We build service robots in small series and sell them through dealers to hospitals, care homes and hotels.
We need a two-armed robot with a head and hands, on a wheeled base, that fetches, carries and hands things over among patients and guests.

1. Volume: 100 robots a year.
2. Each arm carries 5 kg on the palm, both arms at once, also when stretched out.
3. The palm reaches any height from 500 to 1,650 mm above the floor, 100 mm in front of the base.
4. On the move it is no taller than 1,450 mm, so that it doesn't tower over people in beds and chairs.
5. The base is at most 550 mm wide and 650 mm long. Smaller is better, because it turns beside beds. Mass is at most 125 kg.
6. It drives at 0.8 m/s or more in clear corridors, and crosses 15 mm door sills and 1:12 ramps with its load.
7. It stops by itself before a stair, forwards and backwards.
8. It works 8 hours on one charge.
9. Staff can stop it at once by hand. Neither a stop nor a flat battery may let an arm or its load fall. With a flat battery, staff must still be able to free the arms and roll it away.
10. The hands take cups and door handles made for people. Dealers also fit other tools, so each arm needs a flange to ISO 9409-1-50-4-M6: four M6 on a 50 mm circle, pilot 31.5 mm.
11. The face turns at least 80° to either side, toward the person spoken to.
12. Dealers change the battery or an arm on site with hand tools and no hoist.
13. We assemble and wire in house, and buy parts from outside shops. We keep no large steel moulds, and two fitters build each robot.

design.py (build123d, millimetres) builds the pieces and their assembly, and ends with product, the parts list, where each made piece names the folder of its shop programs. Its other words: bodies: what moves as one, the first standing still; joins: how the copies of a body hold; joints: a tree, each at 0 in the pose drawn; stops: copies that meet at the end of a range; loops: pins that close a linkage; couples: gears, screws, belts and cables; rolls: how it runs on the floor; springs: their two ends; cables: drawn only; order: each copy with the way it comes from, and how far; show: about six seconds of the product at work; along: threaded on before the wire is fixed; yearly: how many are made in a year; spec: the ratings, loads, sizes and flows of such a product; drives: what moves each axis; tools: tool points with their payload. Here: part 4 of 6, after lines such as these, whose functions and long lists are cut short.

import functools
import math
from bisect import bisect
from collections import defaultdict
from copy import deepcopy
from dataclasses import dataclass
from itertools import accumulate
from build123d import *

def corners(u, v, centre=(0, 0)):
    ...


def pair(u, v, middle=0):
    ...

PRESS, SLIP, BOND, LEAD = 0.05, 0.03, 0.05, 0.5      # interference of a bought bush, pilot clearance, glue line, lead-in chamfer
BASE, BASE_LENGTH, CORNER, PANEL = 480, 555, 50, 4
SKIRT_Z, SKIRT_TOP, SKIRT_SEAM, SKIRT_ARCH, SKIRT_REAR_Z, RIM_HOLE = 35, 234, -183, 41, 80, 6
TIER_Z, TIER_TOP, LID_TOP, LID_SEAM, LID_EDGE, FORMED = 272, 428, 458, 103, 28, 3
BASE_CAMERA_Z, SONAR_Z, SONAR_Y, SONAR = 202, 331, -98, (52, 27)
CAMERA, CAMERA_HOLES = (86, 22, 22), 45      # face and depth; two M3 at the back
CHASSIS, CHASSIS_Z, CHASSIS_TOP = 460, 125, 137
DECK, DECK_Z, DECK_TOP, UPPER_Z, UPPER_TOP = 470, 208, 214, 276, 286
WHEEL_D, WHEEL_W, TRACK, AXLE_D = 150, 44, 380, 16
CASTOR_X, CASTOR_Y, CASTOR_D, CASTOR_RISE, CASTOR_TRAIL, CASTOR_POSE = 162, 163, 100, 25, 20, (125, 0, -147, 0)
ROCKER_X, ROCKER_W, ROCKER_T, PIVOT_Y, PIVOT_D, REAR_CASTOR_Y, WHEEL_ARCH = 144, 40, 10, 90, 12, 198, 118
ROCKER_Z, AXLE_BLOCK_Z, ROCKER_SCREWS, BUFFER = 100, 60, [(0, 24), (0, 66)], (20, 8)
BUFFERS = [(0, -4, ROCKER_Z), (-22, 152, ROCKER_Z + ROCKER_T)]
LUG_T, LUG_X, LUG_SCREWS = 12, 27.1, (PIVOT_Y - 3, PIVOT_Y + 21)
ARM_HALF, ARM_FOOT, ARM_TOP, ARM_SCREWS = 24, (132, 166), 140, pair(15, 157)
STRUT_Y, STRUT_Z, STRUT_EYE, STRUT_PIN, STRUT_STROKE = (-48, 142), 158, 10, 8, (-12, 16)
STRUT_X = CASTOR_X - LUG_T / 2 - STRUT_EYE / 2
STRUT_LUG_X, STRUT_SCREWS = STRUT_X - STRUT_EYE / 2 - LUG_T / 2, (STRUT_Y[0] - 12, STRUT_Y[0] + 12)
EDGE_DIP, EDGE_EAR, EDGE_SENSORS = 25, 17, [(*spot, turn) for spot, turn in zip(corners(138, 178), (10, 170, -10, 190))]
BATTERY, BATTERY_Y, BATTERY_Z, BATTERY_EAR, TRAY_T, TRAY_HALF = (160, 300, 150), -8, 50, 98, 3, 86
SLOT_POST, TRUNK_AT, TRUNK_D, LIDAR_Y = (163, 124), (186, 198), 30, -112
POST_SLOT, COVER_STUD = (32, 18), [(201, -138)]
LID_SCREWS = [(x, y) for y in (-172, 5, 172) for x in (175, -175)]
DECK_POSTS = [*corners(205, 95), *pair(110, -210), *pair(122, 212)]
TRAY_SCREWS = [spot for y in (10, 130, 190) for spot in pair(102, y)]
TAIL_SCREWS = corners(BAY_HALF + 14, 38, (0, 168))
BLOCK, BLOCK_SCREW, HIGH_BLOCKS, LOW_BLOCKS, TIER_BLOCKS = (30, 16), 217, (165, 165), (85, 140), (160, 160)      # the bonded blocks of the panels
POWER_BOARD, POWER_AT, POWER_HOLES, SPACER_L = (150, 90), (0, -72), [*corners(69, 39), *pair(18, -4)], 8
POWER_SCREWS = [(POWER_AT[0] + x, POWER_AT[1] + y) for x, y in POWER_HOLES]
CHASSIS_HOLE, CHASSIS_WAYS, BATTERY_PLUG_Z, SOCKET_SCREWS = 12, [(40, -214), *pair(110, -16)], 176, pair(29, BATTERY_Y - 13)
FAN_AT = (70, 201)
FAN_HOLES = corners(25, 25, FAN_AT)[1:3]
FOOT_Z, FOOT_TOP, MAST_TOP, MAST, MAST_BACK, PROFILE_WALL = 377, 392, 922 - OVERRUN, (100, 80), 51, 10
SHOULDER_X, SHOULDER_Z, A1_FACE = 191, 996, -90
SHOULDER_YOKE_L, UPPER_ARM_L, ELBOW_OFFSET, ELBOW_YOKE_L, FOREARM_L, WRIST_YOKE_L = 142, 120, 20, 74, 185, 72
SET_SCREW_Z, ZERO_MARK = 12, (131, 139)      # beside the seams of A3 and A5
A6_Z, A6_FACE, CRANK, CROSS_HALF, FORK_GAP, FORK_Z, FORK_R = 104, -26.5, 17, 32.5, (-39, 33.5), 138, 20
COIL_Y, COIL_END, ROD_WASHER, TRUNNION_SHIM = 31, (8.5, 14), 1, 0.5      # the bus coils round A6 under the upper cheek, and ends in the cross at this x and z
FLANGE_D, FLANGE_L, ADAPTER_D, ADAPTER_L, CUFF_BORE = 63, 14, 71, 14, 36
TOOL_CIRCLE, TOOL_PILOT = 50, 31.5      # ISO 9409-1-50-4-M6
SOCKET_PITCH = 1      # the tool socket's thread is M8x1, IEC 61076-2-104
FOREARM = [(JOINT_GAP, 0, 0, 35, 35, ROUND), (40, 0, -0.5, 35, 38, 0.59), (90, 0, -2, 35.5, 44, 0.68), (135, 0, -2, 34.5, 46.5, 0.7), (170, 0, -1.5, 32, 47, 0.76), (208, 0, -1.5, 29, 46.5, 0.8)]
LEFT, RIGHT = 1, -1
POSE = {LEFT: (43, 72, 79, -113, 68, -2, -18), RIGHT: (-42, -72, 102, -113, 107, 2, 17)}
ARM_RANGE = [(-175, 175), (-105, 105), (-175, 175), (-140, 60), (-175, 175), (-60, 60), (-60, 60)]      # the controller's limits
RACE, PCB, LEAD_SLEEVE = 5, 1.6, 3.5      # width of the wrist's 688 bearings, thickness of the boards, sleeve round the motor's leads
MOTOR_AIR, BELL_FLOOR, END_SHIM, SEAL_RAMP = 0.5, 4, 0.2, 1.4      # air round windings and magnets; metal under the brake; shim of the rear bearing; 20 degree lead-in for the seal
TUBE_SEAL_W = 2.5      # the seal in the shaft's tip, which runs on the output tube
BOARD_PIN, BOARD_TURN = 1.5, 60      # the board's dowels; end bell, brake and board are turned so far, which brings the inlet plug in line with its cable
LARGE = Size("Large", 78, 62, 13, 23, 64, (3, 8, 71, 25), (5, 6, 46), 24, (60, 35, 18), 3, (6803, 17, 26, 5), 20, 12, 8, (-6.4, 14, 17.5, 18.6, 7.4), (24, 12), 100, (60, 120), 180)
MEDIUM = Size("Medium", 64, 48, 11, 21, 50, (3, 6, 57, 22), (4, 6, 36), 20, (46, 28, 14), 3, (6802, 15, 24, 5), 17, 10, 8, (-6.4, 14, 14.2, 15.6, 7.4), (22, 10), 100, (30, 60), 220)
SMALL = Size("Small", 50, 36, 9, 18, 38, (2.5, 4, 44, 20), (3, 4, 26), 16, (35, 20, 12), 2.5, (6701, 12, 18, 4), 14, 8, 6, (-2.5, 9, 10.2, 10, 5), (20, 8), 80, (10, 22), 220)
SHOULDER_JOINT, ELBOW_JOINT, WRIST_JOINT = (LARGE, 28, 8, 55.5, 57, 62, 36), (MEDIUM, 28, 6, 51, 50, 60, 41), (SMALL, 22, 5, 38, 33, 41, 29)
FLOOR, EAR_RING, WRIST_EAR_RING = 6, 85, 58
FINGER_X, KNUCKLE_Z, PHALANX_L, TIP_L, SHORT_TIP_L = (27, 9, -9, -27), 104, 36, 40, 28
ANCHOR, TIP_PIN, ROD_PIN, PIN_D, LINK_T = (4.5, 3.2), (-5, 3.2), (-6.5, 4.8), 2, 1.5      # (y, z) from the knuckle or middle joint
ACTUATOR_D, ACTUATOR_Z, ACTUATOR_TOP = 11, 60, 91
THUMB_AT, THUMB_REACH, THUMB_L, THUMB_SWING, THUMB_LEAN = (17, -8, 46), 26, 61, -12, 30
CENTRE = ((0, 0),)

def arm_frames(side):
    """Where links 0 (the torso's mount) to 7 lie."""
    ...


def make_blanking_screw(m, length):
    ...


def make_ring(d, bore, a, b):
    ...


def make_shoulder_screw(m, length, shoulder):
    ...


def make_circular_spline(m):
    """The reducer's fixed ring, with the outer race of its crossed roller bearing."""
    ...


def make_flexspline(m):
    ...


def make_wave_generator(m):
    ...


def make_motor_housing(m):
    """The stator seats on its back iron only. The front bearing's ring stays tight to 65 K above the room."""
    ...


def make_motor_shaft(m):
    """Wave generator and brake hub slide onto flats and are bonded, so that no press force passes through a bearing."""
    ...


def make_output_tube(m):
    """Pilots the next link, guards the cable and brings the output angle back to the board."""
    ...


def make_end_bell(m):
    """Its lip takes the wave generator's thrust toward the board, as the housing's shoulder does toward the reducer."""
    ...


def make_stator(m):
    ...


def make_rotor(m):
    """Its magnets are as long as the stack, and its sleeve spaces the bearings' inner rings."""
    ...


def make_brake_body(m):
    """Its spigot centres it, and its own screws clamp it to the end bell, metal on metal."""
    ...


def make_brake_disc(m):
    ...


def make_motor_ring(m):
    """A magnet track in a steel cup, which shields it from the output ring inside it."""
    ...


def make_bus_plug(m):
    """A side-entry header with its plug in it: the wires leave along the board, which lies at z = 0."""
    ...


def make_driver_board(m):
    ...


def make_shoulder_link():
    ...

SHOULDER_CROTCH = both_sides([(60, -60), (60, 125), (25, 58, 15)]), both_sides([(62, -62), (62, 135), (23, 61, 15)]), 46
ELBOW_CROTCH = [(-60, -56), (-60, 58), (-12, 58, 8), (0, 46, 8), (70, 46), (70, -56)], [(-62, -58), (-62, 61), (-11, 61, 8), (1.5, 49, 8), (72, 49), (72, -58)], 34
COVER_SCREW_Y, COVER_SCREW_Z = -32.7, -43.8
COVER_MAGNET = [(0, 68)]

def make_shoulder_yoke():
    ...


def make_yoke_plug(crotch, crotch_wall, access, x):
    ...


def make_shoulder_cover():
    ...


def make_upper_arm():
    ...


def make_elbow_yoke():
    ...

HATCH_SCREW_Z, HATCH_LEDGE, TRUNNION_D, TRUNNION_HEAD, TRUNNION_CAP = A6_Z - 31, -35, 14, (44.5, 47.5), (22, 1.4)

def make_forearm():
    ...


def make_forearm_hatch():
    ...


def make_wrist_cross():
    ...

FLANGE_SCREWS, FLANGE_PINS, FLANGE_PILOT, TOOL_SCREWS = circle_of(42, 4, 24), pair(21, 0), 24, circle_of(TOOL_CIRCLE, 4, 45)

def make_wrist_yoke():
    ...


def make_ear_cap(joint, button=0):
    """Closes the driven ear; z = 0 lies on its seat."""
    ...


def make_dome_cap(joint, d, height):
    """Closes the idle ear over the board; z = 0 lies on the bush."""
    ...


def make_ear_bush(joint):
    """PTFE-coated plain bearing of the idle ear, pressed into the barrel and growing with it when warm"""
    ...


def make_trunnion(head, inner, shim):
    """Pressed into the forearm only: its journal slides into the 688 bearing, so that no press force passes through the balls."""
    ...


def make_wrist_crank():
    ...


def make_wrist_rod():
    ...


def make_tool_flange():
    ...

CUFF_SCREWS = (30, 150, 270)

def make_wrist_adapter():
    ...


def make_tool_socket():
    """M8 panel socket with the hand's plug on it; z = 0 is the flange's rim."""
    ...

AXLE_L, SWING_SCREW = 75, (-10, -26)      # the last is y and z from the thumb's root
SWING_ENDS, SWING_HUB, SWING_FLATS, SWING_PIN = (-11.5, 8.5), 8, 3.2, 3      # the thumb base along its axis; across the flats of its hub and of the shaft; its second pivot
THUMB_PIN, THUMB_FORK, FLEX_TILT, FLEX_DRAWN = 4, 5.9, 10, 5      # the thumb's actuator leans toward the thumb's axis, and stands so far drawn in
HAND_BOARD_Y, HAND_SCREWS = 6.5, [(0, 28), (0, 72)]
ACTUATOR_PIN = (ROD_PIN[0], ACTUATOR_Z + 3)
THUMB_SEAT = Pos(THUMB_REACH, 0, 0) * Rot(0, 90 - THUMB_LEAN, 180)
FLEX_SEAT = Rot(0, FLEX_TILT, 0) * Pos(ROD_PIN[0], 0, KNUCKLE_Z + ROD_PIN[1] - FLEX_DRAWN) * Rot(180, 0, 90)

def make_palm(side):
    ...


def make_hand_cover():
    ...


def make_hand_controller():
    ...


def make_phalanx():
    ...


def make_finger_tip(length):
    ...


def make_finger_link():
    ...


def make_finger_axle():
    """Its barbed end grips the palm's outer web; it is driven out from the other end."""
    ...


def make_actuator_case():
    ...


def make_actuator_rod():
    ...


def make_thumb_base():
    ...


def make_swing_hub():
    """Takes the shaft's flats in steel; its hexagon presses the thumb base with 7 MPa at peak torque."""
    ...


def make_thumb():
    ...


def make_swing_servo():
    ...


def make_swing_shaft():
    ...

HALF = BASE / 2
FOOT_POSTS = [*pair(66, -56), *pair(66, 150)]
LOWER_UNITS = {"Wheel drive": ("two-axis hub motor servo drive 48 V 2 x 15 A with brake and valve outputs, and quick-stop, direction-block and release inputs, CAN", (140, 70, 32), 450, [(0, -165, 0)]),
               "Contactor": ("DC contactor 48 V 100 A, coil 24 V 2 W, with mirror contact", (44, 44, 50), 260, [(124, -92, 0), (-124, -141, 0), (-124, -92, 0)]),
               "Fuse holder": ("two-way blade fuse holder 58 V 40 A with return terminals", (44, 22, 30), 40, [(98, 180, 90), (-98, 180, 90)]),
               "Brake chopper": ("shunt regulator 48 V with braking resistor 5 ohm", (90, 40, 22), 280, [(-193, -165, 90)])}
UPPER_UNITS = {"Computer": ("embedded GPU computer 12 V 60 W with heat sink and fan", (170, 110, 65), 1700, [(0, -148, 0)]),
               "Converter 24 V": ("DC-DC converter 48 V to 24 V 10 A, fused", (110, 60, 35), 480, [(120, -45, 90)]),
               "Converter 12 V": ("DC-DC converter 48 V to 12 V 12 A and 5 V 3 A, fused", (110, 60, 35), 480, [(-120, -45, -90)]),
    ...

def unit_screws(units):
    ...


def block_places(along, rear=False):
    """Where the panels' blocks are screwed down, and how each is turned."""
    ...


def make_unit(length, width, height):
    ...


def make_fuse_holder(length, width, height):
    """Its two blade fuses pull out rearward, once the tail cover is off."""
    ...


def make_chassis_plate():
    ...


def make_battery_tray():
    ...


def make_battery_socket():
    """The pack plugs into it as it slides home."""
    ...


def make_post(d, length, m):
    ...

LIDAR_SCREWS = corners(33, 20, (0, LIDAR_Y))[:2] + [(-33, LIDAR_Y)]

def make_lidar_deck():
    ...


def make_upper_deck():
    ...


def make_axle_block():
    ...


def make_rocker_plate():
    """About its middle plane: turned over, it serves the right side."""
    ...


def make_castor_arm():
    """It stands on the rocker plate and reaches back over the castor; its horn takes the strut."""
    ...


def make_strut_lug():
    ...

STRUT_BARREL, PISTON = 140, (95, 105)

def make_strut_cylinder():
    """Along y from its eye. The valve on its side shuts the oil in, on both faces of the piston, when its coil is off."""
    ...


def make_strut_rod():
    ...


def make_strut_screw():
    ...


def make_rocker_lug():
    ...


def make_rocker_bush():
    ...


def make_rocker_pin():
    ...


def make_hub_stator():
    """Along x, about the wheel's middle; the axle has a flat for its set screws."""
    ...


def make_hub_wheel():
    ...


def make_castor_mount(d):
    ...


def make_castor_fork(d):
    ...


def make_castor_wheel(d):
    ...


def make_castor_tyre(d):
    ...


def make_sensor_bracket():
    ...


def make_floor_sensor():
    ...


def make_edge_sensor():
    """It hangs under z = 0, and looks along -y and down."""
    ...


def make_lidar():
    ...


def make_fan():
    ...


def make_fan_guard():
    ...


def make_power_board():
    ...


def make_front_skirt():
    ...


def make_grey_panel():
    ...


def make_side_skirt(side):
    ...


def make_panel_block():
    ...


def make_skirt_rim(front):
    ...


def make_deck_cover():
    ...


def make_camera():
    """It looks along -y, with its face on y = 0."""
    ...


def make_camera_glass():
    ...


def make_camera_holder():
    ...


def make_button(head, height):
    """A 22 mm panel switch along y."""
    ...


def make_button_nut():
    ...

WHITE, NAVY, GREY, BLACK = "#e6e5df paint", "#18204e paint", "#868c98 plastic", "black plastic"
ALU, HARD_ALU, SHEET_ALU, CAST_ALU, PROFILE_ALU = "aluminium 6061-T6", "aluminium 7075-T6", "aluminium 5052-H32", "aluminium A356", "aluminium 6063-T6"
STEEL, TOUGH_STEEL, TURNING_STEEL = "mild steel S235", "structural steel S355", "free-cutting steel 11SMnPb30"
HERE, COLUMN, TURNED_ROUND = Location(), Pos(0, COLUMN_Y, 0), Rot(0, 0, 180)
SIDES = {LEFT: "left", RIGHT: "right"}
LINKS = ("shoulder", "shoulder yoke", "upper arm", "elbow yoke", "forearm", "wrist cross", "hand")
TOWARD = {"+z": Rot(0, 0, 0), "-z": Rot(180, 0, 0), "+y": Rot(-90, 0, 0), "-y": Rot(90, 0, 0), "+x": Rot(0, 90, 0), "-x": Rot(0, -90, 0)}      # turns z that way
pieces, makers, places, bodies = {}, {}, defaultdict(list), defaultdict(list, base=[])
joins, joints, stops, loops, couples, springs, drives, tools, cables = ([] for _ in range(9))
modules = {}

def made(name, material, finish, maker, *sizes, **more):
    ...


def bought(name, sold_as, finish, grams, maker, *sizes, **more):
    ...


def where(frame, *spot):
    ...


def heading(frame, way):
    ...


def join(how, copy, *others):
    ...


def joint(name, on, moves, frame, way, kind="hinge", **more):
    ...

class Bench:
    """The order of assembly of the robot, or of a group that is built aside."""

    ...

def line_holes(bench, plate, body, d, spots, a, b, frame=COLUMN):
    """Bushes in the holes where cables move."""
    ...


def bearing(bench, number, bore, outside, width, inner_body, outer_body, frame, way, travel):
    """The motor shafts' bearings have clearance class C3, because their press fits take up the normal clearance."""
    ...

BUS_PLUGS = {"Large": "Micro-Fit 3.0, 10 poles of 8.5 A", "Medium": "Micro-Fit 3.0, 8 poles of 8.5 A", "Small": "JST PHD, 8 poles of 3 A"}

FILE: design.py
def build_module(m, name, frame, hub_frame, case, output, geared=None, hub_first=False):
    """One joint module. case carries its housing, output its hub; geared names the hinge between these two, if it isn't the joint itself."""
    bench, rotor, size = Bench(f"{name} module"), f"{name} rotor", m.name
    scale, (stator_d, _, stack), (*_, race, width), back = (m.d / LARGE.d) ** 2.6, m.motor, m.bearing, frame * Rot(0, 0, BOARD_TURN)
    reducer = f"strain wave reducer {m.d} mm {m.ratio}:1, sealed, with crossed roller output bearing"
    motor = f"frameless motor {stator_d} x {stack + 2 * m.winding:g} over the windings, stack {stack}, 48 V, {m.torque[0] / m.ratio / 0.75:.2f} Nm"
    housing = bench.one(made(f"{size} motor housing", ALU, "aluminium", make_motor_housing, m), case, frame)
    front = bearing(bench, *m.bearing, rotor, case, frame * Pos(0, 0, m.boss_z), "-z", 35)
    stator = bench.one(bought(f"{size} stator", motor, "copper", round(165 * scale), make_stator, m), case, frame, "-z", 30)
    shaft = bench.one(made(f"{size} motor shaft", HARD_ALU, "aluminium", make_motor_shaft, m), rotor, frame, "+z", 55)
    magnets = bench.one(bought(f"{size} rotor", motor, "steel", round(70 * scale), make_rotor, m), rotor, frame, "-z", 45)
    rear = bearing(bench, *m.bearing, rotor, case, frame * Pos(0, 0, m.bell_z - width), "-z", 25)
    shim = bought(f"{size} end shim", f"shim ring {race - 2.5} x {race}, 0.1 to 0.4 thick, chosen to leave 0.02 of end play", "steel", 0.1, make_ring, race - 0.1, race - 2.5, 0, END_SHIM)
    bench.many(shim, case, frame, CENTRE, m.bell_z - width, "-z", 20)
    bell = bench.one(made(f"{size} end bell", ALU, "aluminium", make_end_bell, m), case, back, "-z", 25)
    sleeve = bought("Lead sleeve", f"PTFE sleeve {LEAD_SLEEVE} x 3", "white plastic", 0.1, make_ring, LEAD_SLEEVE + 0.1, 3, 0, BELL_FLOOR, material="PTFE")
    join("press", bell, *bench.many(sleeve, case, back, [m.lead_way], m.brake_z + BELL_FLOOR, "-z", 20))
    seal = bought(f"{size} shaft seal", f"PTFE lip seal {m.nose} x {m.nose + 6} x 3", BLACK, 1, make_ring, m.nose + 6.1, m.nose, -1.5 - m.gear, 1.5 - m.gear, material="PTFE")
    join("press", housing, bench.one(seal, case, frame, "+z", 20))
    seal = bought(f"{size} tube seal", f"PTFE lip seal {m.tube} x {m.tube_seal} x {TUBE_SEAL_W}", BLACK, 0.3, make_ring, m.tube_seal + 0.1, m.tube, m.tip_z - TUBE_SEAL_W, m.tip_z, material="PTFE")
    join("press", shaft, bench.one(seal, rotor, frame, "+z", 20))
    wave = bench.one(bought(f"{size} wave generator", reducer, "steel", round(85 * scale), make_wave_generator, m), rotor, frame, "+z", 20)
    # Tube and dowel are pressed in while the cup is empty: a hollow anvil in it backs the hub, so the crossed rollers take no press force.
    # The greased cup then slides over the wave generator, which is turned slowly until the teeth mesh evenly.
    gear = Bench(f"{name} reducer with tube")
    ring, hub = gear.put([(bought(f"{size} circular spline", reducer, "steel", round(215 * scale), make_circular_spline, m), case),
                          (bought(f"{size} flexspline", reducer, "steel", round(225 * scale), make_flexspline, m), output, frame.inverse() * hub_frame)], frame, "+z", 20)
    tube = gear.one(made(f"{size} output tube", HARD_ALU, "aluminium", make_output_tube, m), output, frame, "+z", 80)
    join("press", hub, gear.dowel(m.output[0], m.dowels[1], output, hub_frame, m.output_pin, "+z"))
    bench.take(gear, frame, "+z", 80)
    join("press", ring, bench.dowel(m.mount[0], m.dowels[0], case, frame, m.mount_pin, "+z", m.flange_z + m.dowels[0] / 2 if hub_first else m.ring_z - m.dowels[0] / 2))
    brake = f"spring-applied brake {m.body} mm, {m.torque[0] / 50:.1f} Nm, opened at 24 V and held open at half that with {0.5 if m is SMALL else 1} W"
    magnet, disc = bench.put([(bought(f"{size} brake", brake, "blackened steel", round(125 * scale), make_brake_body, m), case, Rot(0, 0, BOARD_TURN)),
                              (bought(f"{size} brake disc", brake, "steel", round(20 * scale), make_brake_disc, m), rotor)], frame, "-z", 20)
    bench.screws(2, m.brake - 2 + BELL_FLOOR, case, back, m.brake_holes, m.back_z + 2, "-z")
    join("press", magnet, *(bench.dowel(BOARD_PIN, 10, case, back, spot, "-z", m.board_z - PCB + 5) for spot in m.board_pins))
    motor_ring = bought(f"{size} motor encoder ring", f"magnetic encoder ring {m.rings[2]} x {m.tail} in a steel cup", BLACK, 3, make_motor_ring, m)
    join("glue", shaft, magnets, wave, disc, bench.one(motor_ring, rotor, frame, "-z", 15))
    output_ring = bought(f"{size} output encoder ring", f"magnetic encoder ring {m.rings[0]} x {m.tube}", BLACK, 2, make_ring, m.rings[0], m.tube + BOND, m.track_z, m.back_z - 1.2)
    join("glue", tube, bench.one(output_ring, output, frame, "-z", 15))
    rise = m.back_z - m.board_z
    bench.many(bought("Driver spacer", f"brass spacer 4.5 x 2.2 x {rise:.1f}", "brass", 0.4, make_ring, 4.5, 2.2, 0, rise), case, back, m.board_holes, m.back_z, "-z", 15)
    board, = bench.many(made(f"{size} driver board", "FR4", "green plastic", make_driver_board, m), case, back, CENTRE, m.board_z, "-z", 15)
    plug = bought(f"{size} bus plug", f"keyed side-entry header with its plug, {BUS_PLUGS[size]}", BLACK, 1 if m is SMALL else 3, make_bus_plug, m)
    join("solder", board, *bench.put([(plug, case, Pos(0, side * m.plug[2], m.board_z - PCB)) for side in (1, -1)], back, "-z", 15))
    bench.screws(2, 10, case, back, m.board_holes, m.board_z - PCB, "-z")
    join("glue", housing, stator)
    join("glue", bell, rear[1])      # retaining compound keeps the ring from fretting
    join("press", housing, front[1], bell)
    join("press", shaft, front[0], rear[0])
    join("press", hub, tube)
    joint(rotor, case, rotor, frame * Pos(0, 0, m.stator_z), "+z")
    couples.append({"follows": rotor, "drive": geared or name, "ratio": -m.ratio, "between": [wave, hub], "unit": True})
    drives.append({"joint": name, "by": [stator, magnets], "rated": m.torque[0], "peak": m.torque[1], "speed": m.speed, "brake": True})
    modules[name] = m, back, case, output
    return bench


def seat_module(bench, m, name, frame, hub_frame, case, output, geared=None):
    """A module that goes in board first and is screwed down through its reducer."""
    bench.take(build_module(m, name, frame, hub_frame, case, output, geared), frame, "+z", 90)
    bench.screws(m.mount[0], m.mount[3], case, frame, m.mount_holes, m.ring_z)


def close_pitch_joint(bench, spec, word, name, near, far, case, output):
    """With the barrel in its fork: the module through the idle ear, its screws, the bush and the driven ear's cap."""
    m, half, web, cap_y = spec[:4]
    frame, hub_frame = (link * Pos(0, half + 0.5, 0) * TOWARD["+y"] for link, _ in (near, far))
    bench.take(build_module(m, name, frame, hub_frame, case, output, hub_first=True), frame, "-z", 90)
    bench.screws(m.mount[0], m.mount[3], case, frame, m.mount_holes, m.flange_z, "-z")
    bench.screws(m.output[0], {5: 16, 4: 12, 3: 10}[m.output[0]], output, far[0], m.output_holes, half + 0.5 + web, "+y")
    bush = bench.many(made(f"{word} bush", ALU, "aluminium", make_ear_bush, spec), case, near[0], CENTRE, 0, "-y")[0]
    cap = bench.many(made(f"{word} cap", "PA12", WHITE, make_ear_cap, spec, 18 * (m is SMALL)), output, far[0], CENTRE, cap_y, "+y", 15)[0]
    join("press", bush, near[1])
    join("snap", cap, far[1])
    return bush, cap


def thumb_root(side):
    return Pos(-side * THUMB_AT[0], *THUMB_AT[1:]) * Rot(0, 0, 90 + side * (90 - THUMB_SWING))


def coiled_pin(d, length):
    return bought(f"Coiled pin {d}x{length}", f"coiled roll pin ISO 8750 {d} x {length}", "steel", d * d * length / 200, make_ring, d, 0.6 * d, 0, length)


def build_hand(side, frame, palm_body):
    word, bench = SIDES[side], Bench(f"{SIDES[side]} hand")
    palm = bench.one(made(f"{word.title()} palm", "PA12", "white plastic", make_palm, side), palm_body, frame)
    actuator = "micro linear servo actuator 11 mm, stroke 10, 100 N, 12 V 3 W, with potentiometer"
    case, plunger = bought("Finger actuator", actuator, "blackened steel", 17, make_actuator_case), bought("Finger actuator rod", actuator, "steel", 3, make_actuator_rod)
    stroke = 2 * ROD_PIN[1] + 0.1
    for finger, x in zip(("index", "middle", "ring", "little"), FINGER_X):
        name, lane = f"{word} {finger}", frame * Pos(-side * x, 0, 0)
        knuckle, rod, link, tip = lane * Pos(0, 0, KNUCKLE_Z), f"{name} rod", f"{name} link", f"{name} tip"
        middle, digit = knuckle * Pos(0, 0, PHALANX_L), Bench(f"{name} finger")
        slot = knuckle * Rot(-math.degrees(math.atan2(*ROD_PIN)), 0, 0)
        digit.one(made("Phalanx", "PA12", "white plastic", make_phalanx), name, knuckle)
        digit.one(made("Finger link", "stainless steel 304", "stainless steel", make_finger_link), link, knuckle, "-z", 60)
        short = finger == "little"
        digit.one(made("Short fingertip" if short else "Fingertip", "PA12", "white plastic", make_finger_tip, SHORT_TIP_L if short else TIP_L), tip, middle, "+z", 25)
        for body, spot, length in ((name, (0, 0), 16), (tip, TIP_PIN, 6)):
            join("press", bodies[body][0], *digit.many(coiled_pin(PIN_D, length), body, middle, [spot], -length / 2, "+x", length + 8))
        drive = digit.put([(case, palm_body), (plunger, rod)], lane * Pos(0, ROD_PIN[0], 0), heading(slot, "+z"), 25)
        bench.take(digit, frame, "+z", 60)
        joint(name, palm_body, name, knuckle, "+x", range=[0, 73])
        joint(tip, name, tip, middle, "+x")
        joint(link, palm_body, link, knuckle * Pos(0, *ANCHOR), "+x")
        joint(rod, palm_body, rod, lane * Pos(0, ROD_PIN[0], ACTUATOR_TOP - 5), "-z", "slide", range=[0, stroke])
        loops.append({"between": [link, tip], "at": where(middle, 0, *TIP_PIN), "axis": heading(frame, "+x")})
        loops.append({"between": [name, rod], "type": "slot", "at": where(knuckle, 0, *ROD_PIN), "axis": heading(frame, "+x"), "along": heading(slot, "+z")})
        drives.append({"joint": name, "by": drive, "rated": 0.6, "peak": 0.9, "speed": 200})      # its lead screw locks itself
    axle = bought("Finger axle", f"hardened stainless (420) hinge pin {PIN_D} x {AXLE_L}, barbed at one end", "stainless steel", 2, make_finger_axle)
    join("press", palm, *bench.many(axle, palm_body, frame, [ACTUATOR_PIN, (0, KNUCKLE_Z), (ANCHOR[0], KNUCKLE_Z + ANCHOR[1])], -AXLE_L / 2, "+x", AXLE_L + 20))
    swing, thumb, rod = f"{word} thumb swing", f"{word} thumb", f"{word} thumb rod"
    root, digit, tip = frame * thumb_root(side), Bench(f"{word} thumb and base"), Bench(f"{word} thumb with actuator")
    pivot, lean = root * Pos(THUMB_REACH, 0, 0), root * THUMB_SEAT
    lane, slot = lean * FLEX_SEAT, heading(lean * Rot(0, FLEX_TILT, 0), "-x")
    shell = tip.one(made("Thumb", "PA12", "white plastic", make_thumb), thumb, lean)
    flexer = tip.put([(case, thumb), (plunger, rod, Pos(0, 0, -FLEX_DRAWN))], lane, "+z", 60)
    join("press", shell, *tip.many(coiled_pin(PIN_D, 16), thumb, lane, [(0, ACTUATOR_PIN[1])], -8, "+x", 24))
    base = digit.one(made("Thumb base", "PA12", "white plastic", make_thumb_base), swing, root)
    hub = digit.one(bought("Thumb swing hub", f"steel hexagon hub, {SWING_HUB} across flats, for a 4 mm shaft with two flats", "steel", 4, make_swing_hub), swing, root, "-z", 15)
    digit.take(tip, path=[[25 * v for v in slot]])
    join("press", shell, *digit.many(coiled_pin(THUMB_PIN, 22), thumb, pivot, CENTRE, -11, "+y", 30))
    bench.take(digit, root, "+x", 45)
    pin = bench.dowel(SWING_PIN, 12, swing, root, (0, 0), "-z", 6.5)      # pushed in through the hub; both are bonded in place, and so set in line with the palm's bores
    bench.steps[-1]["travel"] = 70
    servo = "micro planetary servo 12 mm, 0.6 Nm, 12 V 3 W"
    socket = frame * Pos(-side * THUMB_AT[0], *THUMB_AT[1:])
    swinger = bench.put([(bought("Thumb swing servo", servo, "blackened steel", 14, make_swing_servo), palm_body, root.inverse() * socket),
                         (bought("Thumb swing shaft", servo, "steel", 2, make_swing_shaft), swing)], root, "-z", 55)
    bench.screws(2, 8, palm_body, socket, [(0, SWING_SCREW[1])], SWING_SCREW[0], "-y")
    join("glue", base, hub, pin)
    join("glue", hub, swinger[1])      # the shaft slides in, and retaining compound keeps its flats from fretting
    joint(swing, palm_body, swing, root, "+z" if side == LEFT else "-z", range=[0, 80])
    joint(thumb, swing, thumb, pivot, "-y", range=[-THUMB_LEAN, 57 - THUMB_LEAN])
    joint(rod, thumb, rod, lane * Pos(0, 0, ACTUATOR_TOP - 5), "-z", "slide", range=[-FLEX_DRAWN, stroke - FLEX_DRAWN])
    loops.append({"between": [swing, rod], "type": "slot", "at": where(lane, 0, 0, KNUCKLE_Z + ROD_PIN[1] - FLEX_DRAWN), "axis": heading(pivot, "+y"), "along": slot})
    drives.append({"joint": swing, "by": swinger, "rated": 0.6, "peak": 0.9, "speed": 235})
    drives.append({"joint": thumb, "by": flexer, "rated": 0.6, "peak": 0.9, "speed": 153})
    bench.one(bought("Hand controller", "six-channel micro servo controller 24 V 2 A, CAN", "green plastic", 12, make_hand_controller), palm_body, frame, "+y", 30)
    bench.one(made("Hand cover", "PA12", "white plastic", make_hand_cover), palm_body, frame, "+y", 30)
    bench.screws(2.2, 13, palm_body, frame, HAND_SCREWS, 12, "+y", "TAPPING")
    return bench, palm

def build_arm(side):
    """From the wrist toward the shoulder."""
    word, f, bench, wrist = SIDES[side], arm_frames(side), Bench(f"{SIDES[side]} arm"), Bench(f"{SIDES[side]} wrist")
    link = ["torso", *(f"{word} {part}" for part in LINKS)]
    axis = [None, *(f"{word} A{k}" for k in range(1, 8))]
    for k, (angle, limits) in enumerate(zip(POSE[side], ARM_RANGE), 1):
        middle = 180 if side == RIGHT and k in (3, 5) else 0      # both arms have the same elbow, so the right one is turned over
        joint(axis[k], link[k - 1], link[k], f[k] * Pos(0, 0, A1_FACE * (k == 1)), "+z" if k in (1, 3, 5) else "+y", range=[middle + end - angle for end in limits])

    def casting(at, name, maker, k, way="-z", travel=110, turn=HERE):
        return at.put([(made(name, CAST_ALU, WHITE, maker), link[k], turn)], f[k], way, travel)[0]

    def set_screw(m, k, turn=HERE):
        bench.screws(4, 8, link[k], f[k] * turn, [(0, SET_SCREW_Z)], 0.05 - m.d / 2 - 8, "-x", "ISO4026")

    # wrist
    crank, rods, flip = f"{word} A6 crank", {side * CRANK: f"{word} A6 outer rod", -side * CRANK: f"{word} A6 inner rod"}, Rot(0, 90 - 90 * side, 0)
    cross = casting(wrist, "Wrist cross", make_wrist_cross, 6, turn=flip)      # the nest holds it by its two bosses, and so takes the bush's press force
    yoke = casting(wrist, "Wrist yoke", make_wrist_yoke, 7, "+z", 65)
    bush, cap = close_pitch_joint(wrist, WRIST_JOINT, "Wrist", axis[7], (f[6] * Rot(0, 0, -90 * side), cross), (f[7], yoke), link[6], link[7])
    join("snap", wrist.many(made("Wrist dome", "PA12", WHITE, make_dome_cap, WRIST_JOINT, 53, 15), link[6], f[7] * Rot(0, 30 * side, 0), CENTRE, -WRIST_JOINT[6] - 0.3, "-y")[0], bush)
    button = bought("Guide button", "membrane push button 18 mm, self-adhesive", BLACK, 1, make_ring, 18, 0, 0, 1)
    join("glue", cap, *wrist.many(button, link[7], f[7], CENTRE, WRIST_JOINT[3] + 3, "+y", 10))
    races = [bearing(wrist, 688, 8, 16, RACE, link[5], link[6], f[6] * TOWARD[way] * Pos(0, 0, CROSS_HALF - RACE), "+z", 15) for way in ("+y", "-y")]
    join("press", cross, *(outer for _, outer in races))
    pin = bought("Rod screw", "low head shoulder screw 6 x 3.2, M5, class 12.9, with locking patch", "steel", 3, make_shoulder_screw, 5, 6.5, 3.2)
    washer = bought("Rod washer", f"hardened shim washer DIN 988 5 x 10 x {ROD_WASHER}", "steel", 0.5, make_ring, 10, 5.05, 0, ROD_WASHER)      # spreads the shoulder's 4 kN to 70 MPa
    wrist.many(washer, link[6], f[6], pair(CRANK, 0), -CROSS_HALF, "-y", 12)
    liner = bought("Rod bush", "plain bush 6 x 8 x 3, PTFE lined", "bronze", 0.5, make_ring, 8 + PRESS, 6, 0, 3)
    for x, rod in rods.items():      # one pushes while the other pulls, so the cross's bearings take no rod force
        lie = f[6] * Pos(x, -CROSS_HALF - ROD_WASHER - 0.1, 0) * Rot(0, 90 - POSE[side][5], 0) * TOWARD["-y"]
        bar = wrist.one(made("Wrist rod", "stainless steel 304", "stainless steel", make_wrist_rod), rod, lie, travel=20)
        join("press", bar, *wrist.many(liner, rod, lie, [(0, 0), (FOREARM_L - A6_Z, 0)], 0, travel=10))
        joint(rod, link[6], rod, lie * Pos(0, 0, 1.5), "-z")
        loops.append({"between": [rod, crank], "at": where(lie, FOREARM_L - A6_Z, 0, 1.5), "axis": heading(lie, "-z")})
    wrist.many(pin, link[6], f[6], pair(CRANK, 0), -CROSS_HALF - ROD_WASHER, "-y", 12)
    shim = bought("Trunnion shim", "shim ring 8 x 10, 0.2 to 0.8 thick, chosen to take up the end play", "steel", 0.1, make_ring, 10, 8.1, 0, TRUNNION_SHIM)
    wrist.many(shim, link[5], f[6], CENTRE, -CROSS_HALF, "-y", 12)

    # forearm
    forearm = casting(bench, "Forearm", make_forearm, 5)
    motor = f[5] * Pos(0, A6_FACE, A6_Z)
    throw = motor * Rot(0, POSE[side][5], 0) * flip * TOWARD["-y"]
    seat_module(bench, SMALL, axis[6], motor * TOWARD["-y"], throw, link[5], crank, crank)
    bench.one(made("Wrist crank", HARD_ALU, "aluminium", make_wrist_crank), crank, throw, travel=30)
    bench.screws(3, 8, crank, throw, SMALL.output_holes, CROSS_HALF + A6_FACE - 3.2)
    bench.many(washer, crank, throw, pair(CRANK, 0), CROSS_HALF + A6_FACE, travel=25)
    bench.take(wrist, f[5], "+z", 125)
    for way, name, head, inner, race in zip(("+y", "-y"), ("Upper trunnion", "Lower trunnion"), TRUNNION_HEAD, FORK_GAP[::-1], races):
        trunnion, = bench.many(made(name, "steel C45", "blackened steel", make_trunnion, head, abs(inner), TRUNNION_SHIM * (inner < 0)), link[5], f[5], [(0, FOREARM_L)], 0, way, 30)
        join("press", trunnion, forearm)
        join("glue", trunnion, race[0])      # retaining compound keeps the ring from fretting
        disc = bought("Trunnion cover", "self-adhesive cover disc 21 mm", BLACK, 0.2, make_ring, TRUNNION_CAP[0] - 1, 0, 0, 0.3, material="PC")
        join("glue", trunnion, *bench.many(disc, link[5], f[5], [(0, FOREARM_L)], math.copysign(head + TRUNNION_CAP[1], inner), way, 10))
    bench.many(pin, crank, throw, pair(CRANK, 0), CROSS_HALF + A6_FACE + ROD_WASHER, travel=25)
    bench.one(made("Forearm hatch", "PA12", WHITE, make_forearm_hatch), link[5], f[5], "-y", 25)
    bench.screws(3, 10, link[5], f[5], [(0, HATCH_SCREW_Z)], HATCH_LEDGE - 5, "-y")
    joint(crank, link[5], crank, motor, "-y")
    seat_module(bench, SMALL, axis[5], f[5] * TOWARD["-z"], f[4] * Pos(ELBOW_OFFSET, 0, ELBOW_YOKE_L) * TOWARD["-z"], link[5], link[4])
    inward = Rot(0, 0, 90 - 90 * side)      # both arms have the same forearm: its set screw faces the body, and the other hole is blanked flush
    set_screw(SMALL, 5, inward)
    blanking = bought("Blanking screw", "white nylon blanking screw M4 x 4", "#e6e5df plastic", 0.1, make_blanking_screw, 4, 4, material="PA6")
    bench.many(blanking, link[5], f[5] * inward, [(0, SET_SCREW_Z)], FOREARM[0][3], "+x", 6)

    # elbow and upper arm
    yoke = casting(bench, "Elbow yoke", make_elbow_yoke, 4, travel=20)
    bench.screws(3, 12, link[4], f[4] * Pos(ELBOW_OFFSET, 0, 0), SMALL.output_holes, ELBOW_YOKE_L - FLOOR, "-z")
    join("glue", yoke, bench.one(made("Elbow yoke plug", "PA12", WHITE, make_yoke_plug, *ELBOW_CROTCH, ELBOW_OFFSET), link[4], f[4], "-z", 110))      # sealant that peels off for service
    upper = casting(bench, "Upper arm", make_upper_arm, 3)
    bush, _ = close_pitch_joint(bench, ELBOW_JOINT, "Elbow", axis[4], (f[3] * Pos(-ELBOW_OFFSET, 0, UPPER_ARM_L), upper), (f[4], yoke), link[3], link[4])
    join("snap", bench.many(made("Elbow dome", "PA12", WHITE, make_dome_cap, ELBOW_JOINT, 76, 15), link[3], f[3], [(-ELBOW_OFFSET, UPPER_ARM_L)], -ELBOW_JOINT[6] - 0.3, "-y")[0], bush)
    seat_module(bench, MEDIUM, axis[3], f[3] * TOWARD["-z"], f[2] * Pos(0, 0, SHOULDER_YOKE_L) * TOWARD["-z"], link[3], link[2])
    set_screw(MEDIUM, 3)

    # shoulder
    yoke = casting(bench, "Shoulder yoke", make_shoulder_yoke, 2, travel=20)
    bench.screws(4, 12, link[2], f[2], MEDIUM.output_holes, SHOULDER_YOKE_L - FLOOR, "-z")
    join("glue", yoke, bench.one(made("Shoulder yoke plug", "PA12", WHITE, make_yoke_plug, *SHOULDER_CROTCH, 0), link[2], f[2], "-z", 120))      # sealant that peels off for service
    shoulder = casting(bench, "Shoulder link", make_shoulder_link, 1)
    close_pitch_joint(bench, SHOULDER_JOINT, "Shoulder", axis[2], (f[1], shoulder), (f[2], yoke), link[1], link[2])
    lid, magnet, ear = Bench(f"{word} shoulder cover with magnet"), bought("Cover magnet", "MAGNET 8x3", None, 0, make_ring, 8, 0, 0, 3), SHOULDER_JOINT[6]
    cover = lid.one(made("Shoulder cover", "PA12", WHITE, make_shoulder_cover), link[2], f[2])
    (fixed,), (carried,) = bench.many(magnet, link[2], f[2], COVER_MAGNET, 3 - ear, "-y", 20), lid.many(magnet, link[2], f[2], COVER_MAGNET, -ear - 3, "+y", 20)
    join("glue", yoke, fixed)
    join("glue", cover, carried)
    join("magnet", carried, fixed)
    bench.take(lid, f[2], "-y", 40)
    bench.screws(2, 4, link[2], f[2], [(0, COVER_SCREW_Y)], COVER_SCREW_Z, "-z")

    # flange, adapter and hand
    flange, adapter = f[7] * Pos(0, 0, WRIST_YOKE_L) * Rot(0, 0, 90 - 90 * side), f[7] * Pos(0, 0, WRIST_YOKE_L + FLANGE_L)
    plate = bench.one(made("Tool flange", HARD_ALU, "aluminium", make_tool_flange), link[7], flange, travel=15)
    join("press", plate, bench.dowel(3, 16, link[7], flange, FLANGE_PINS[1], "+z", 4))
    bench.screws(3, 12, link[7], flange, FLANGE_SCREWS, 7)
    socket = bought("Tool socket", "M8x1 four-pole panel socket with plug, 24 V 3 A", "white plastic", 8, make_tool_socket)
    pieces[socket]["threads"] = [{"male": True, "d": 8, "pitch": SOCKET_PITCH, "from": [0, 0, 0], "to": [0, 0, -8]}]
    bench.many(socket, link[7], flange, [(0, FLANGE_L / 2)], FLANGE_D / 2, "+y", 15)
    cuff = bench.one(made("Wrist adapter", ALU, "black paint", make_wrist_adapter), link[7], adapter, travel=15)
    join("press", cuff, bench.dowel(6, 12, link[7], flange, (TOOL_CIRCLE / 2, 0), "+z", FLANGE_L))
    bench.screws(6, 16, link[7], adapter, TOOL_SCREWS, 7)
    hand, palm = build_hand(side, adapter * Pos(0, 0, ADAPTER_L), link[7])
    bench.take(hand, adapter, "+z", 20)
    for angle in CUFF_SCREWS:
        bench.screws(3, 12, link[7], adapter * Rot(0, 0, angle), [(0, ADAPTER_L + 5)], 24, "+x")
    tools.append({"on": palm, "at": where(adapter, 0, 0, ADAPTER_L + 45), "payload_kg": 5})      # the arm's rating, borne on the palm; the fingertips grip less
    return bench


def fit_units(bench, units, z):
    for name, (sold_as, size, grams, spots) in units.items():
        bench.put([(bought(name, sold_as, "dark grey paint", grams, make_fuse_holder if name == "Fuse holder" else make_unit, *size), "base", Pos(x, y, z) * Rot(0, 0, turn)) for x, y, turn in spots], HERE, "+z", 80)
    bench.screws(4, 12, "base", HERE, unit_screws(units), z + 3)


def fit_camera(bench, body, frame, wall=3):
    camera = "stereo depth camera, USB, 5 V 2.5 W"
    bench.put([(bought("Depth camera", camera, "aluminium", 68, make_camera), body), (bought("Depth camera glass", camera, BLACK, 4, make_camera_glass), body)], frame, "-y", 40)
    bench.screws(3, 2 * wall + 2, body, frame, pair(CAMERA_HOLES / 2, 0), CAMERA[2] + wall, "+y")


BUTTONS = {"Stop button": ("emergency stop switch 22 mm, two opening contacts", "red plastic", (40, 28)),
           "Start button": ("start and reset push switch 22 mm", "green plastic", (24, 14)),
           "Main switch": ("latching on-off push switch 22 mm", BLACK, (24, 14)),
           "Release button": ("hold-to-run push switch 22 mm, 24 V 3 A, one closing and one opening contact", "yellow plastic", (24, 14)),
           "Freewheel switch": ("latching push switch 22 mm, 24 V 3 A, one closing and one opening contact", "blue plastic", (24, 14))}


def fit_button(bench, name, body, frame):
    sold_as, finish, sizes = BUTTONS[name]
    bench.one(bought(name, sold_as, finish, 45, make_button, *sizes), body, frame, "+y", 50)
    bench.one(bought("Button nut", "knurled ring nut M22x1", BLACK, 3, make_button_nut), body, frame, "-y", 60)


def insert():
    return bought("Threaded insert", "INSERT M3x4", None, 0, make_ring, 4, 3, -4, 0)


def fan():
    return bought("Fan", "fan 60 x 15, 12 V 2 W", BLACK, 40, make_fan)


def fit_castor(bench, k, body, spot, seat_z):
    d = CASTOR_D
    castor, axle = f"swivel castor {d} mm, bolt hole M10, 90 kg", Pos(0, CASTOR_TRAIL, d / 2)
    frame, fork, wheel = Pos(*spot) * Rot(0, 0, CASTOR_POSE[k - 1]), f"castor {k} swivel", f"castor {k} wheel"
    bench.put([(bought("Castor mount", castor, "zinc steel", 110, make_castor_mount, d), body), (bought("Castor fork", castor, "zinc steel", 260, make_castor_fork, d), fork),
               (bought("Castor wheel", castor, "light grey plastic", 130, make_castor_wheel, d), wheel, axle),
               (bought("Castor tyre", castor, "dark grey plastic", 70, make_castor_tyre, d), wheel, axle)], frame, "-z", 20)
    bench.screws(10, 30 if body != "base" else 25, body, HERE, [spot], seat_z)
    joint(fork, body, fork, frame * Pos(0, 0, d + CASTOR_RISE - 9), "+z")
    joint(wheel, fork, wheel, frame * axle, "+x")


def rocker_stop(x, y, z):
    """The angle at which a buffer's far edge meets the chassis."""
    arm, rise = abs(y - PIVOT_Y) + BUFFER[0] / 2, z + BUFFER[1] - WHEEL_D / 2
    return round(math.copysign(math.degrees(math.asin((CHASSIS_Z - WHEEL_D / 2) / math.hypot(arm, rise)) - math.atan2(rise, arm)), y - PIVOT_Y), 2)


def fit_strut(bench, side, axle):
    """With the whole weight on the rear castors it carries 900 N."""
    cylinder, rod = f"{SIDES[side]} strut", f"{SIDES[side]} strut rod"
    frame, length = Pos(side * STRUT_X, STRUT_Y[0], STRUT_Z) * Rot(0, 90 - 90 * side, 0), STRUT_Y[1] - STRUT_Y[0]
    bench.one(made("Strut lug", STEEL, "black paint", make_strut_lug), "base", Pos(side * STRUT_LUG_X, 0, 0))
    bench.screws(6, 25, "base", HERE, [(side * STRUT_LUG_X, y) for y in STRUT_SCREWS], CHASSIS_Z, "-z")
    strut = "hydraulic locking strut (brake cylinder) 22 x 8, stroke 28, holds 3 kN both ways, opened by a solenoid valve 24 V 2 W"
    unit = bench.put([(bought("Strut cylinder", strut, "black paint", 260, make_strut_cylinder), cylinder), (bought("Strut rod", strut, "steel", 60, make_strut_rod), rod)], frame, [0, 0, 1], 40)
    pin = bought("Strut screw", f"shoulder screw ISO 7379 {STRUT_PIN} x {STRUT_EYE}, M6", "blackened steel", 11, make_strut_screw)
    bench.many(pin, "base", frame, CENTRE, -STRUT_EYE / 2, "+x", 23)
    bench.many(pin, axle, frame, [(length, 0)], STRUT_EYE / 2, "-x", 23)
    joint(cylinder, "base", cylinder, frame, "+x")
    joint(rod, cylinder, rod, frame * Pos(0, STRUT_BARREL - 10, 0), "+y", "slide", range=list(STRUT_STROKE), holds_by=unit)
    loops.append({"between": [rod, axle], "at": where(frame, 0, length, 0), "axis": [1, 0, 0]})
    return unit


def fit_rocker(bench, side, chassis):
    word, z, top = SIDES[side], WHEEL_D / 2, ROCKER_Z + ROCKER_T
    axle, wheel, rocker, frame = f"{word} axle", f"{word} wheel", Bench(f"{word} rocker"), Pos(side * ROCKER_X, 0, 0)
    outward = Rot(0, 0, 90 - 90 * side)
    hub, pivot, end = Pos(side * TRACK / 2, 0, z) * outward, frame * Pos(0, PIVOT_Y, z) * outward, -LUG_X - LUG_T / 2
    holder = rocker.one(made("Axle block", ALU, "aluminium", make_axle_block), axle, frame)
    for x, way in ((ROCKER_W / 2, "+x"), (-ROCKER_W / 2, "-x")):
        join("press", holder, *rocker.many(bought("Rocker bush", "flanged plain bush 12 x 14 x 16, PTFE lined", "bronze", 6, make_rocker_bush), axle, pivot, CENTRE, x, way))
    plate, = rocker.put([(made("Rocker plate", TOUGH_STEEL, "black paint", make_rocker_plate), axle, Pos(0, 0, top - ROCKER_T / 2) * Rot(0, 90 - 90 * side, 0))], frame, "+z", 30)
    rocker.screws(8, 50, axle, frame, ROCKER_SCREWS, AXLE_BLOCK_Z, "-z")
    buffer = bought("Bump stop", f"rubber buffer {BUFFER[0]} x {BUFFER[1]}", "black rubber", 2, make_ring, BUFFER[0], 0, 0, BUFFER[1], material="rubber")
    buffers = rocker.put([(buffer, axle, Pos(side * x, y, seat_z)) for x, y, seat_z in BUFFERS], frame, "+z", 40)
    join("glue", holder, buffers[0])
    join("glue", plate, buffers[1])
    arm = Pos(side * CASTOR_X, 0, 0)
    rocker.one(made("Castor arm", ALU, "aluminium", make_castor_arm), axle, arm)
    rocker.screws(8, 40, axle, arm, ARM_SCREWS, ARM_TOP)
    fit_castor(rocker, 3 - side, axle, (side * CASTOR_X, REAR_CASTOR_Y), ARM_TOP)
    for x, way in ((LUG_X, "+x"), (-LUG_X, "-x")):
        rocker.one(made("Rocker lug", STEEL, "black paint", make_rocker_lug), "base", frame * Pos(x, 0, 0), way)
    rocker.put([(made("Rocker pin", "steel C45", "steel", make_rocker_pin), "base", Pos(end, 0, 0) * TOWARD["-x"])], pivot, "+x", 80)
    rocker.many(bought("Large washer", "large washer ISO 7093 M6", "zinc steel", 3, make_ring, 18, 6.4, 0, 1.6), "base", pivot, CENTRE, end, "-x")
    rocker.screws(6, 10, "base", pivot, CENTRE, end - 1.6, "-x")
    motor = "hub servo motor 150 mm, 48 V 200 W, with encoder, 24 V parking brake and polyurethane tyre"
    drive = rocker.put([(bought("Hub motor stator", motor, "steel", 1500, make_hub_stator), axle), (bought("Drive wheel", motor, "dark grey plastic", 1800, make_hub_wheel), wheel)], hub, "+x", 50)
    rocker.screws(8, 8, axle, frame, pair(10, 0), AXLE_BLOCK_Z, "-z", "ISO4026")
    bench.take(rocker, way="-z", travel=60)
    bench.screws(6, 25, "base", frame, [spot for y in LUG_SCREWS for spot in pair(LUG_X, y)], CHASSIS_TOP)
    swing = [rocker_stop(*spot) for spot in BUFFERS]
    joint(f"{word} suspension", "base", axle, Pos(where(pivot)), "+x", range=swing, holds_by=fit_strut(bench, side, axle))
    stops.extend({"joint": f"{word} suspension", "at": at, "between": [stop, chassis]} for at, stop in zip(swing, buffers))
    joint(wheel, axle, wheel, Pos(where(hub)), "+x")
    drives.append({"joint": wheel, "by": drive, "rated": 8, "peak": 20, "speed": round(math.degrees(2000 / WHEEL_D)), "brake": True})


def build_chassis(bench):
    plate = bench.one(made("Chassis plate", STEEL, "black paint", make_chassis_plate), "base")
    line_holes(bench, plate, "base", CHASSIS_HOLE, CHASSIS_WAYS, CHASSIS_Z, CHASSIS_TOP, HERE)
    bench.many(made("Deck post", TURNING_STEEL, "blackened steel", make_post, 20, DECK_Z - CHASSIS_TOP, 8), "base", HERE, DECK_POSTS, CHASSIS_TOP)
    bench.screws(8, 25, "base", HERE, DECK_POSTS, CHASSIS_Z, "-z")
    bench.one(made("Battery tray", STEEL, "black paint", make_battery_tray), "base", way="-z", travel=30)
    bench.screws(6, 12, "base", HERE, TRAY_SCREWS, CHASSIS_Z - TRAY_T, "-z")
    bench.one(made("Sensor bracket", TOUGH_STEEL, "black paint", make_sensor_bracket), "base", way="-z", travel=20)
    bench.screws(4, 12, "base", HERE, pair(12, -216), CHASSIS_Z - 4, "-z")
    bench.one(bought("Floor sensor", "infrared cliff sensor 5 V 0.3 W", BLACK, 25, make_floor_sensor), "base", way="-y")
    bench.screws(3, 10, "base", HERE, pair(12, 36), -193, "+y")
    for side in SIDES:
        fit_castor(bench, 2 - side, "base", (side * CASTOR_X, -CASTOR_Y), CHASSIS_TOP)
        fit_rocker(bench, side, plate)


def fit_panel(bench, name, maker, sizes, path, blocks):
    """A hot-bent panel with its bonded blocks; gives its bench, so that more can go on it."""
    group = Bench(name.lower() + " with blocks")
    sheet = group.one(made(name, "ABS", "#e2e1db plastic", maker, *sizes), "base")
    for (x, y, turn), z in blocks:
        join("glue", sheet, group.one(made("Panel block", "ABS", "white plastic", make_panel_block), "base", Pos(x, y, z) * Rot(0, 0, turn), "+z", 250))
    bench.take(group, path=path)
    return group, sheet


def build_lower_tier(bench):
    fit_units(bench, LOWER_UNITS, CHASSIS_TOP)
    bench.many(bought("Board spacer", "nylon spacer 6 x 3.2 x 8", "white plastic", 0.2, make_ring, 6, 3.2, 0, SPACER_L), "base", HERE, POWER_SCREWS, CHASSIS_TOP)
    bench.one(made("Power board", "FR4", "green plastic", make_power_board), "base", Pos(*POWER_AT, CHASSIS_TOP + SPACER_L), travel=80)
    bench.screws(3, 16, "base", HERE, POWER_SCREWS, CHASSIS_TOP + SPACER_L + PCB)
    bench.one(bought("Battery socket", "floating blind-mate drawer connector 60 V 75 A with two signal contacts", BLACK, 45, make_battery_socket), "base", travel=80)
    bench.screws(4, 12, "base", HERE, SOCKET_SCREWS, CHASSIS_TOP + 4)
    deck = Bench("lidar deck with posts")
    deck.one(made("Lidar deck", STEEL, "black paint", make_lidar_deck), "base")
    deck.many(made("Slot post", TURNING_STEEL, "blackened steel", make_post, 14, UPPER_Z - DECK_TOP, 8), "base", HERE, corners(*SLOT_POST), DECK_TOP)
    deck.screws(8, 20, "base", HERE, corners(*SLOT_POST), DECK_Z, "-z")
    bench.take(deck)
    bench.screws(8, 20, "base", HERE, DECK_POSTS, DECK_TOP)
    bench.one(bought("Lidar", "360 degree lidar, 5 V 2.5 W, Ethernet", BLACK, 140, make_lidar), "base", Pos(0, LIDAR_Y, DECK_TOP), travel=80)
    bench.screws(4, 8, "base", HERE, LIDAR_SCREWS, DECK_TOP + 3)
    blocks = [(place, z) for along, z in ((LOW_BLOCKS, CHASSIS_Z - BLOCK[1]), (HIGH_BLOCKS, DECK_TOP)) for place in block_places(along)]
    front, skirt = fit_panel(bench, "Front skirt", make_front_skirt, (), [[0, -140, 0]], [b for b in blocks if b[0][2] == 0])
    join("glue", skirt, front.one(made("Grey panel", "ABS", GREY, make_grey_panel), "base", way="-y"),
         front.one(made("Camera holder", "PA12", BLACK, make_camera_holder), "base", Pos(0, PANEL - HALF, BASE_CAMERA_Z), "+y", 70))
    rim = Pos(0, 0, SKIRT_TOP - PANEL / 2)
    join("glue", skirt, front.one(made("Front rim", "ABS", "#e2e1db plastic", make_skirt_rim, True), "base", rim))
    fit_camera(front, "base", Pos(0, -HALF - 2, BASE_CAMERA_Z))
    for side, word in SIDES.items():
        group, sheet = fit_panel(bench, f"{word.title()} skirt", make_side_skirt, (side,), [[side * 140, 0, 0]], [b for b in blocks if b[0][2] == 90 * side])
        join("glue", sheet, *group.put([(made("Side rim", "ABS", "#e2e1db plastic", make_skirt_rim, False), "base", Rot(0, 90 - 90 * side, 0))], rim, "+z", 60))
        join("press", sheet, *group.many(insert(), "base", HERE, [p for p in TAIL_SCREWS if p[0] * side > 0], HALF, "+y", 10))      # knurled, and melted in
    bench.screws(4, 25, "base", HERE, [p[:2] for p in block_places(LOW_BLOCKS)], CHASSIS_Z - BLOCK[1], "-z")
    bench.many(bought("Cover spacer", "nylon spacer 10 x 4.3 x 16", BLACK, 1.2, make_ring, 10, 4.3, 0, BLOCK[1]), "base", HERE, COVER_STUD, DECK_TOP)
    bench.one(made("Deck cover", "ABS", "#4a4a48 plastic", make_deck_cover), "base")
    bench.many(bought("Cover washer", "nylon washer 14 x 4.3 x 0.5", BLACK, 0.1, make_ring, 14, 4.3, 0, 0.5), "base", HERE, COVER_STUD, SKIRT_TOP - 1)
    bench.screws(4, 25, "base", HERE, COVER_STUD, SKIRT_TOP - 0.5, standard="ISO7380")
    bench.screws(4, 25, "base", HERE, [p[:2] for p in block_places(HIGH_BLOCKS)], SKIRT_TOP - 1, standard="ISO7380")


def build_upper_deck():
    deck = Bench("upper deck with electronics")
    deck.one(made("Upper deck", ALU, "black paint", make_upper_deck), "base")
    deck.many(made("Foot post", TURNING_STEEL, "blackened steel", make_post, 25, FOOT_Z - UPPER_TOP, 8), "base", COLUMN, FOOT_POSTS, UPPER_TOP)
    deck.screws(8, 25, "base", COLUMN, FOOT_POSTS, UPPER_Z, "-z", "ISO7380")
    deck.many(made("Lid post", ALU, "aluminium", make_post, 15, LID_TOP - FORMED - UPPER_TOP, 4), "base", HERE, LID_SCREWS, UPPER_TOP)
    deck.screws(4, 16, "base", HERE, LID_SCREWS, UPPER_Z, "-z", "ISO7380")
    fit_units(deck, UPPER_UNITS, UPPER_TOP)
    for x, y, turn in EDGE_SENSORS:
        frame = Pos(x, y, UPPER_Z) * Rot(0, 0, turn)
        deck.one(bought("Edge sensor", "time-of-flight cliff sensor, range 2 m, 100 Hz, switching output, 24 V 0.4 W", BLACK, 12, make_edge_sensor), "base", frame, "-z", 20)
        deck.screws(3, 8, "base", frame, pair(EDGE_EAR, 0), -2.5, "-z")
    deck.one(bought("Finger guard", "wire finger guard 60 mm", "zinc steel", 12, make_fan_guard), "base", Pos(*FAN_AT, UPPER_TOP))
    deck.one(fan(), "base", Pos(*FAN_AT, UPPER_TOP + 2))
    deck.screws(4, 25, "base", HERE, FAN_HOLES, UPPER_TOP + 17)
    return deck
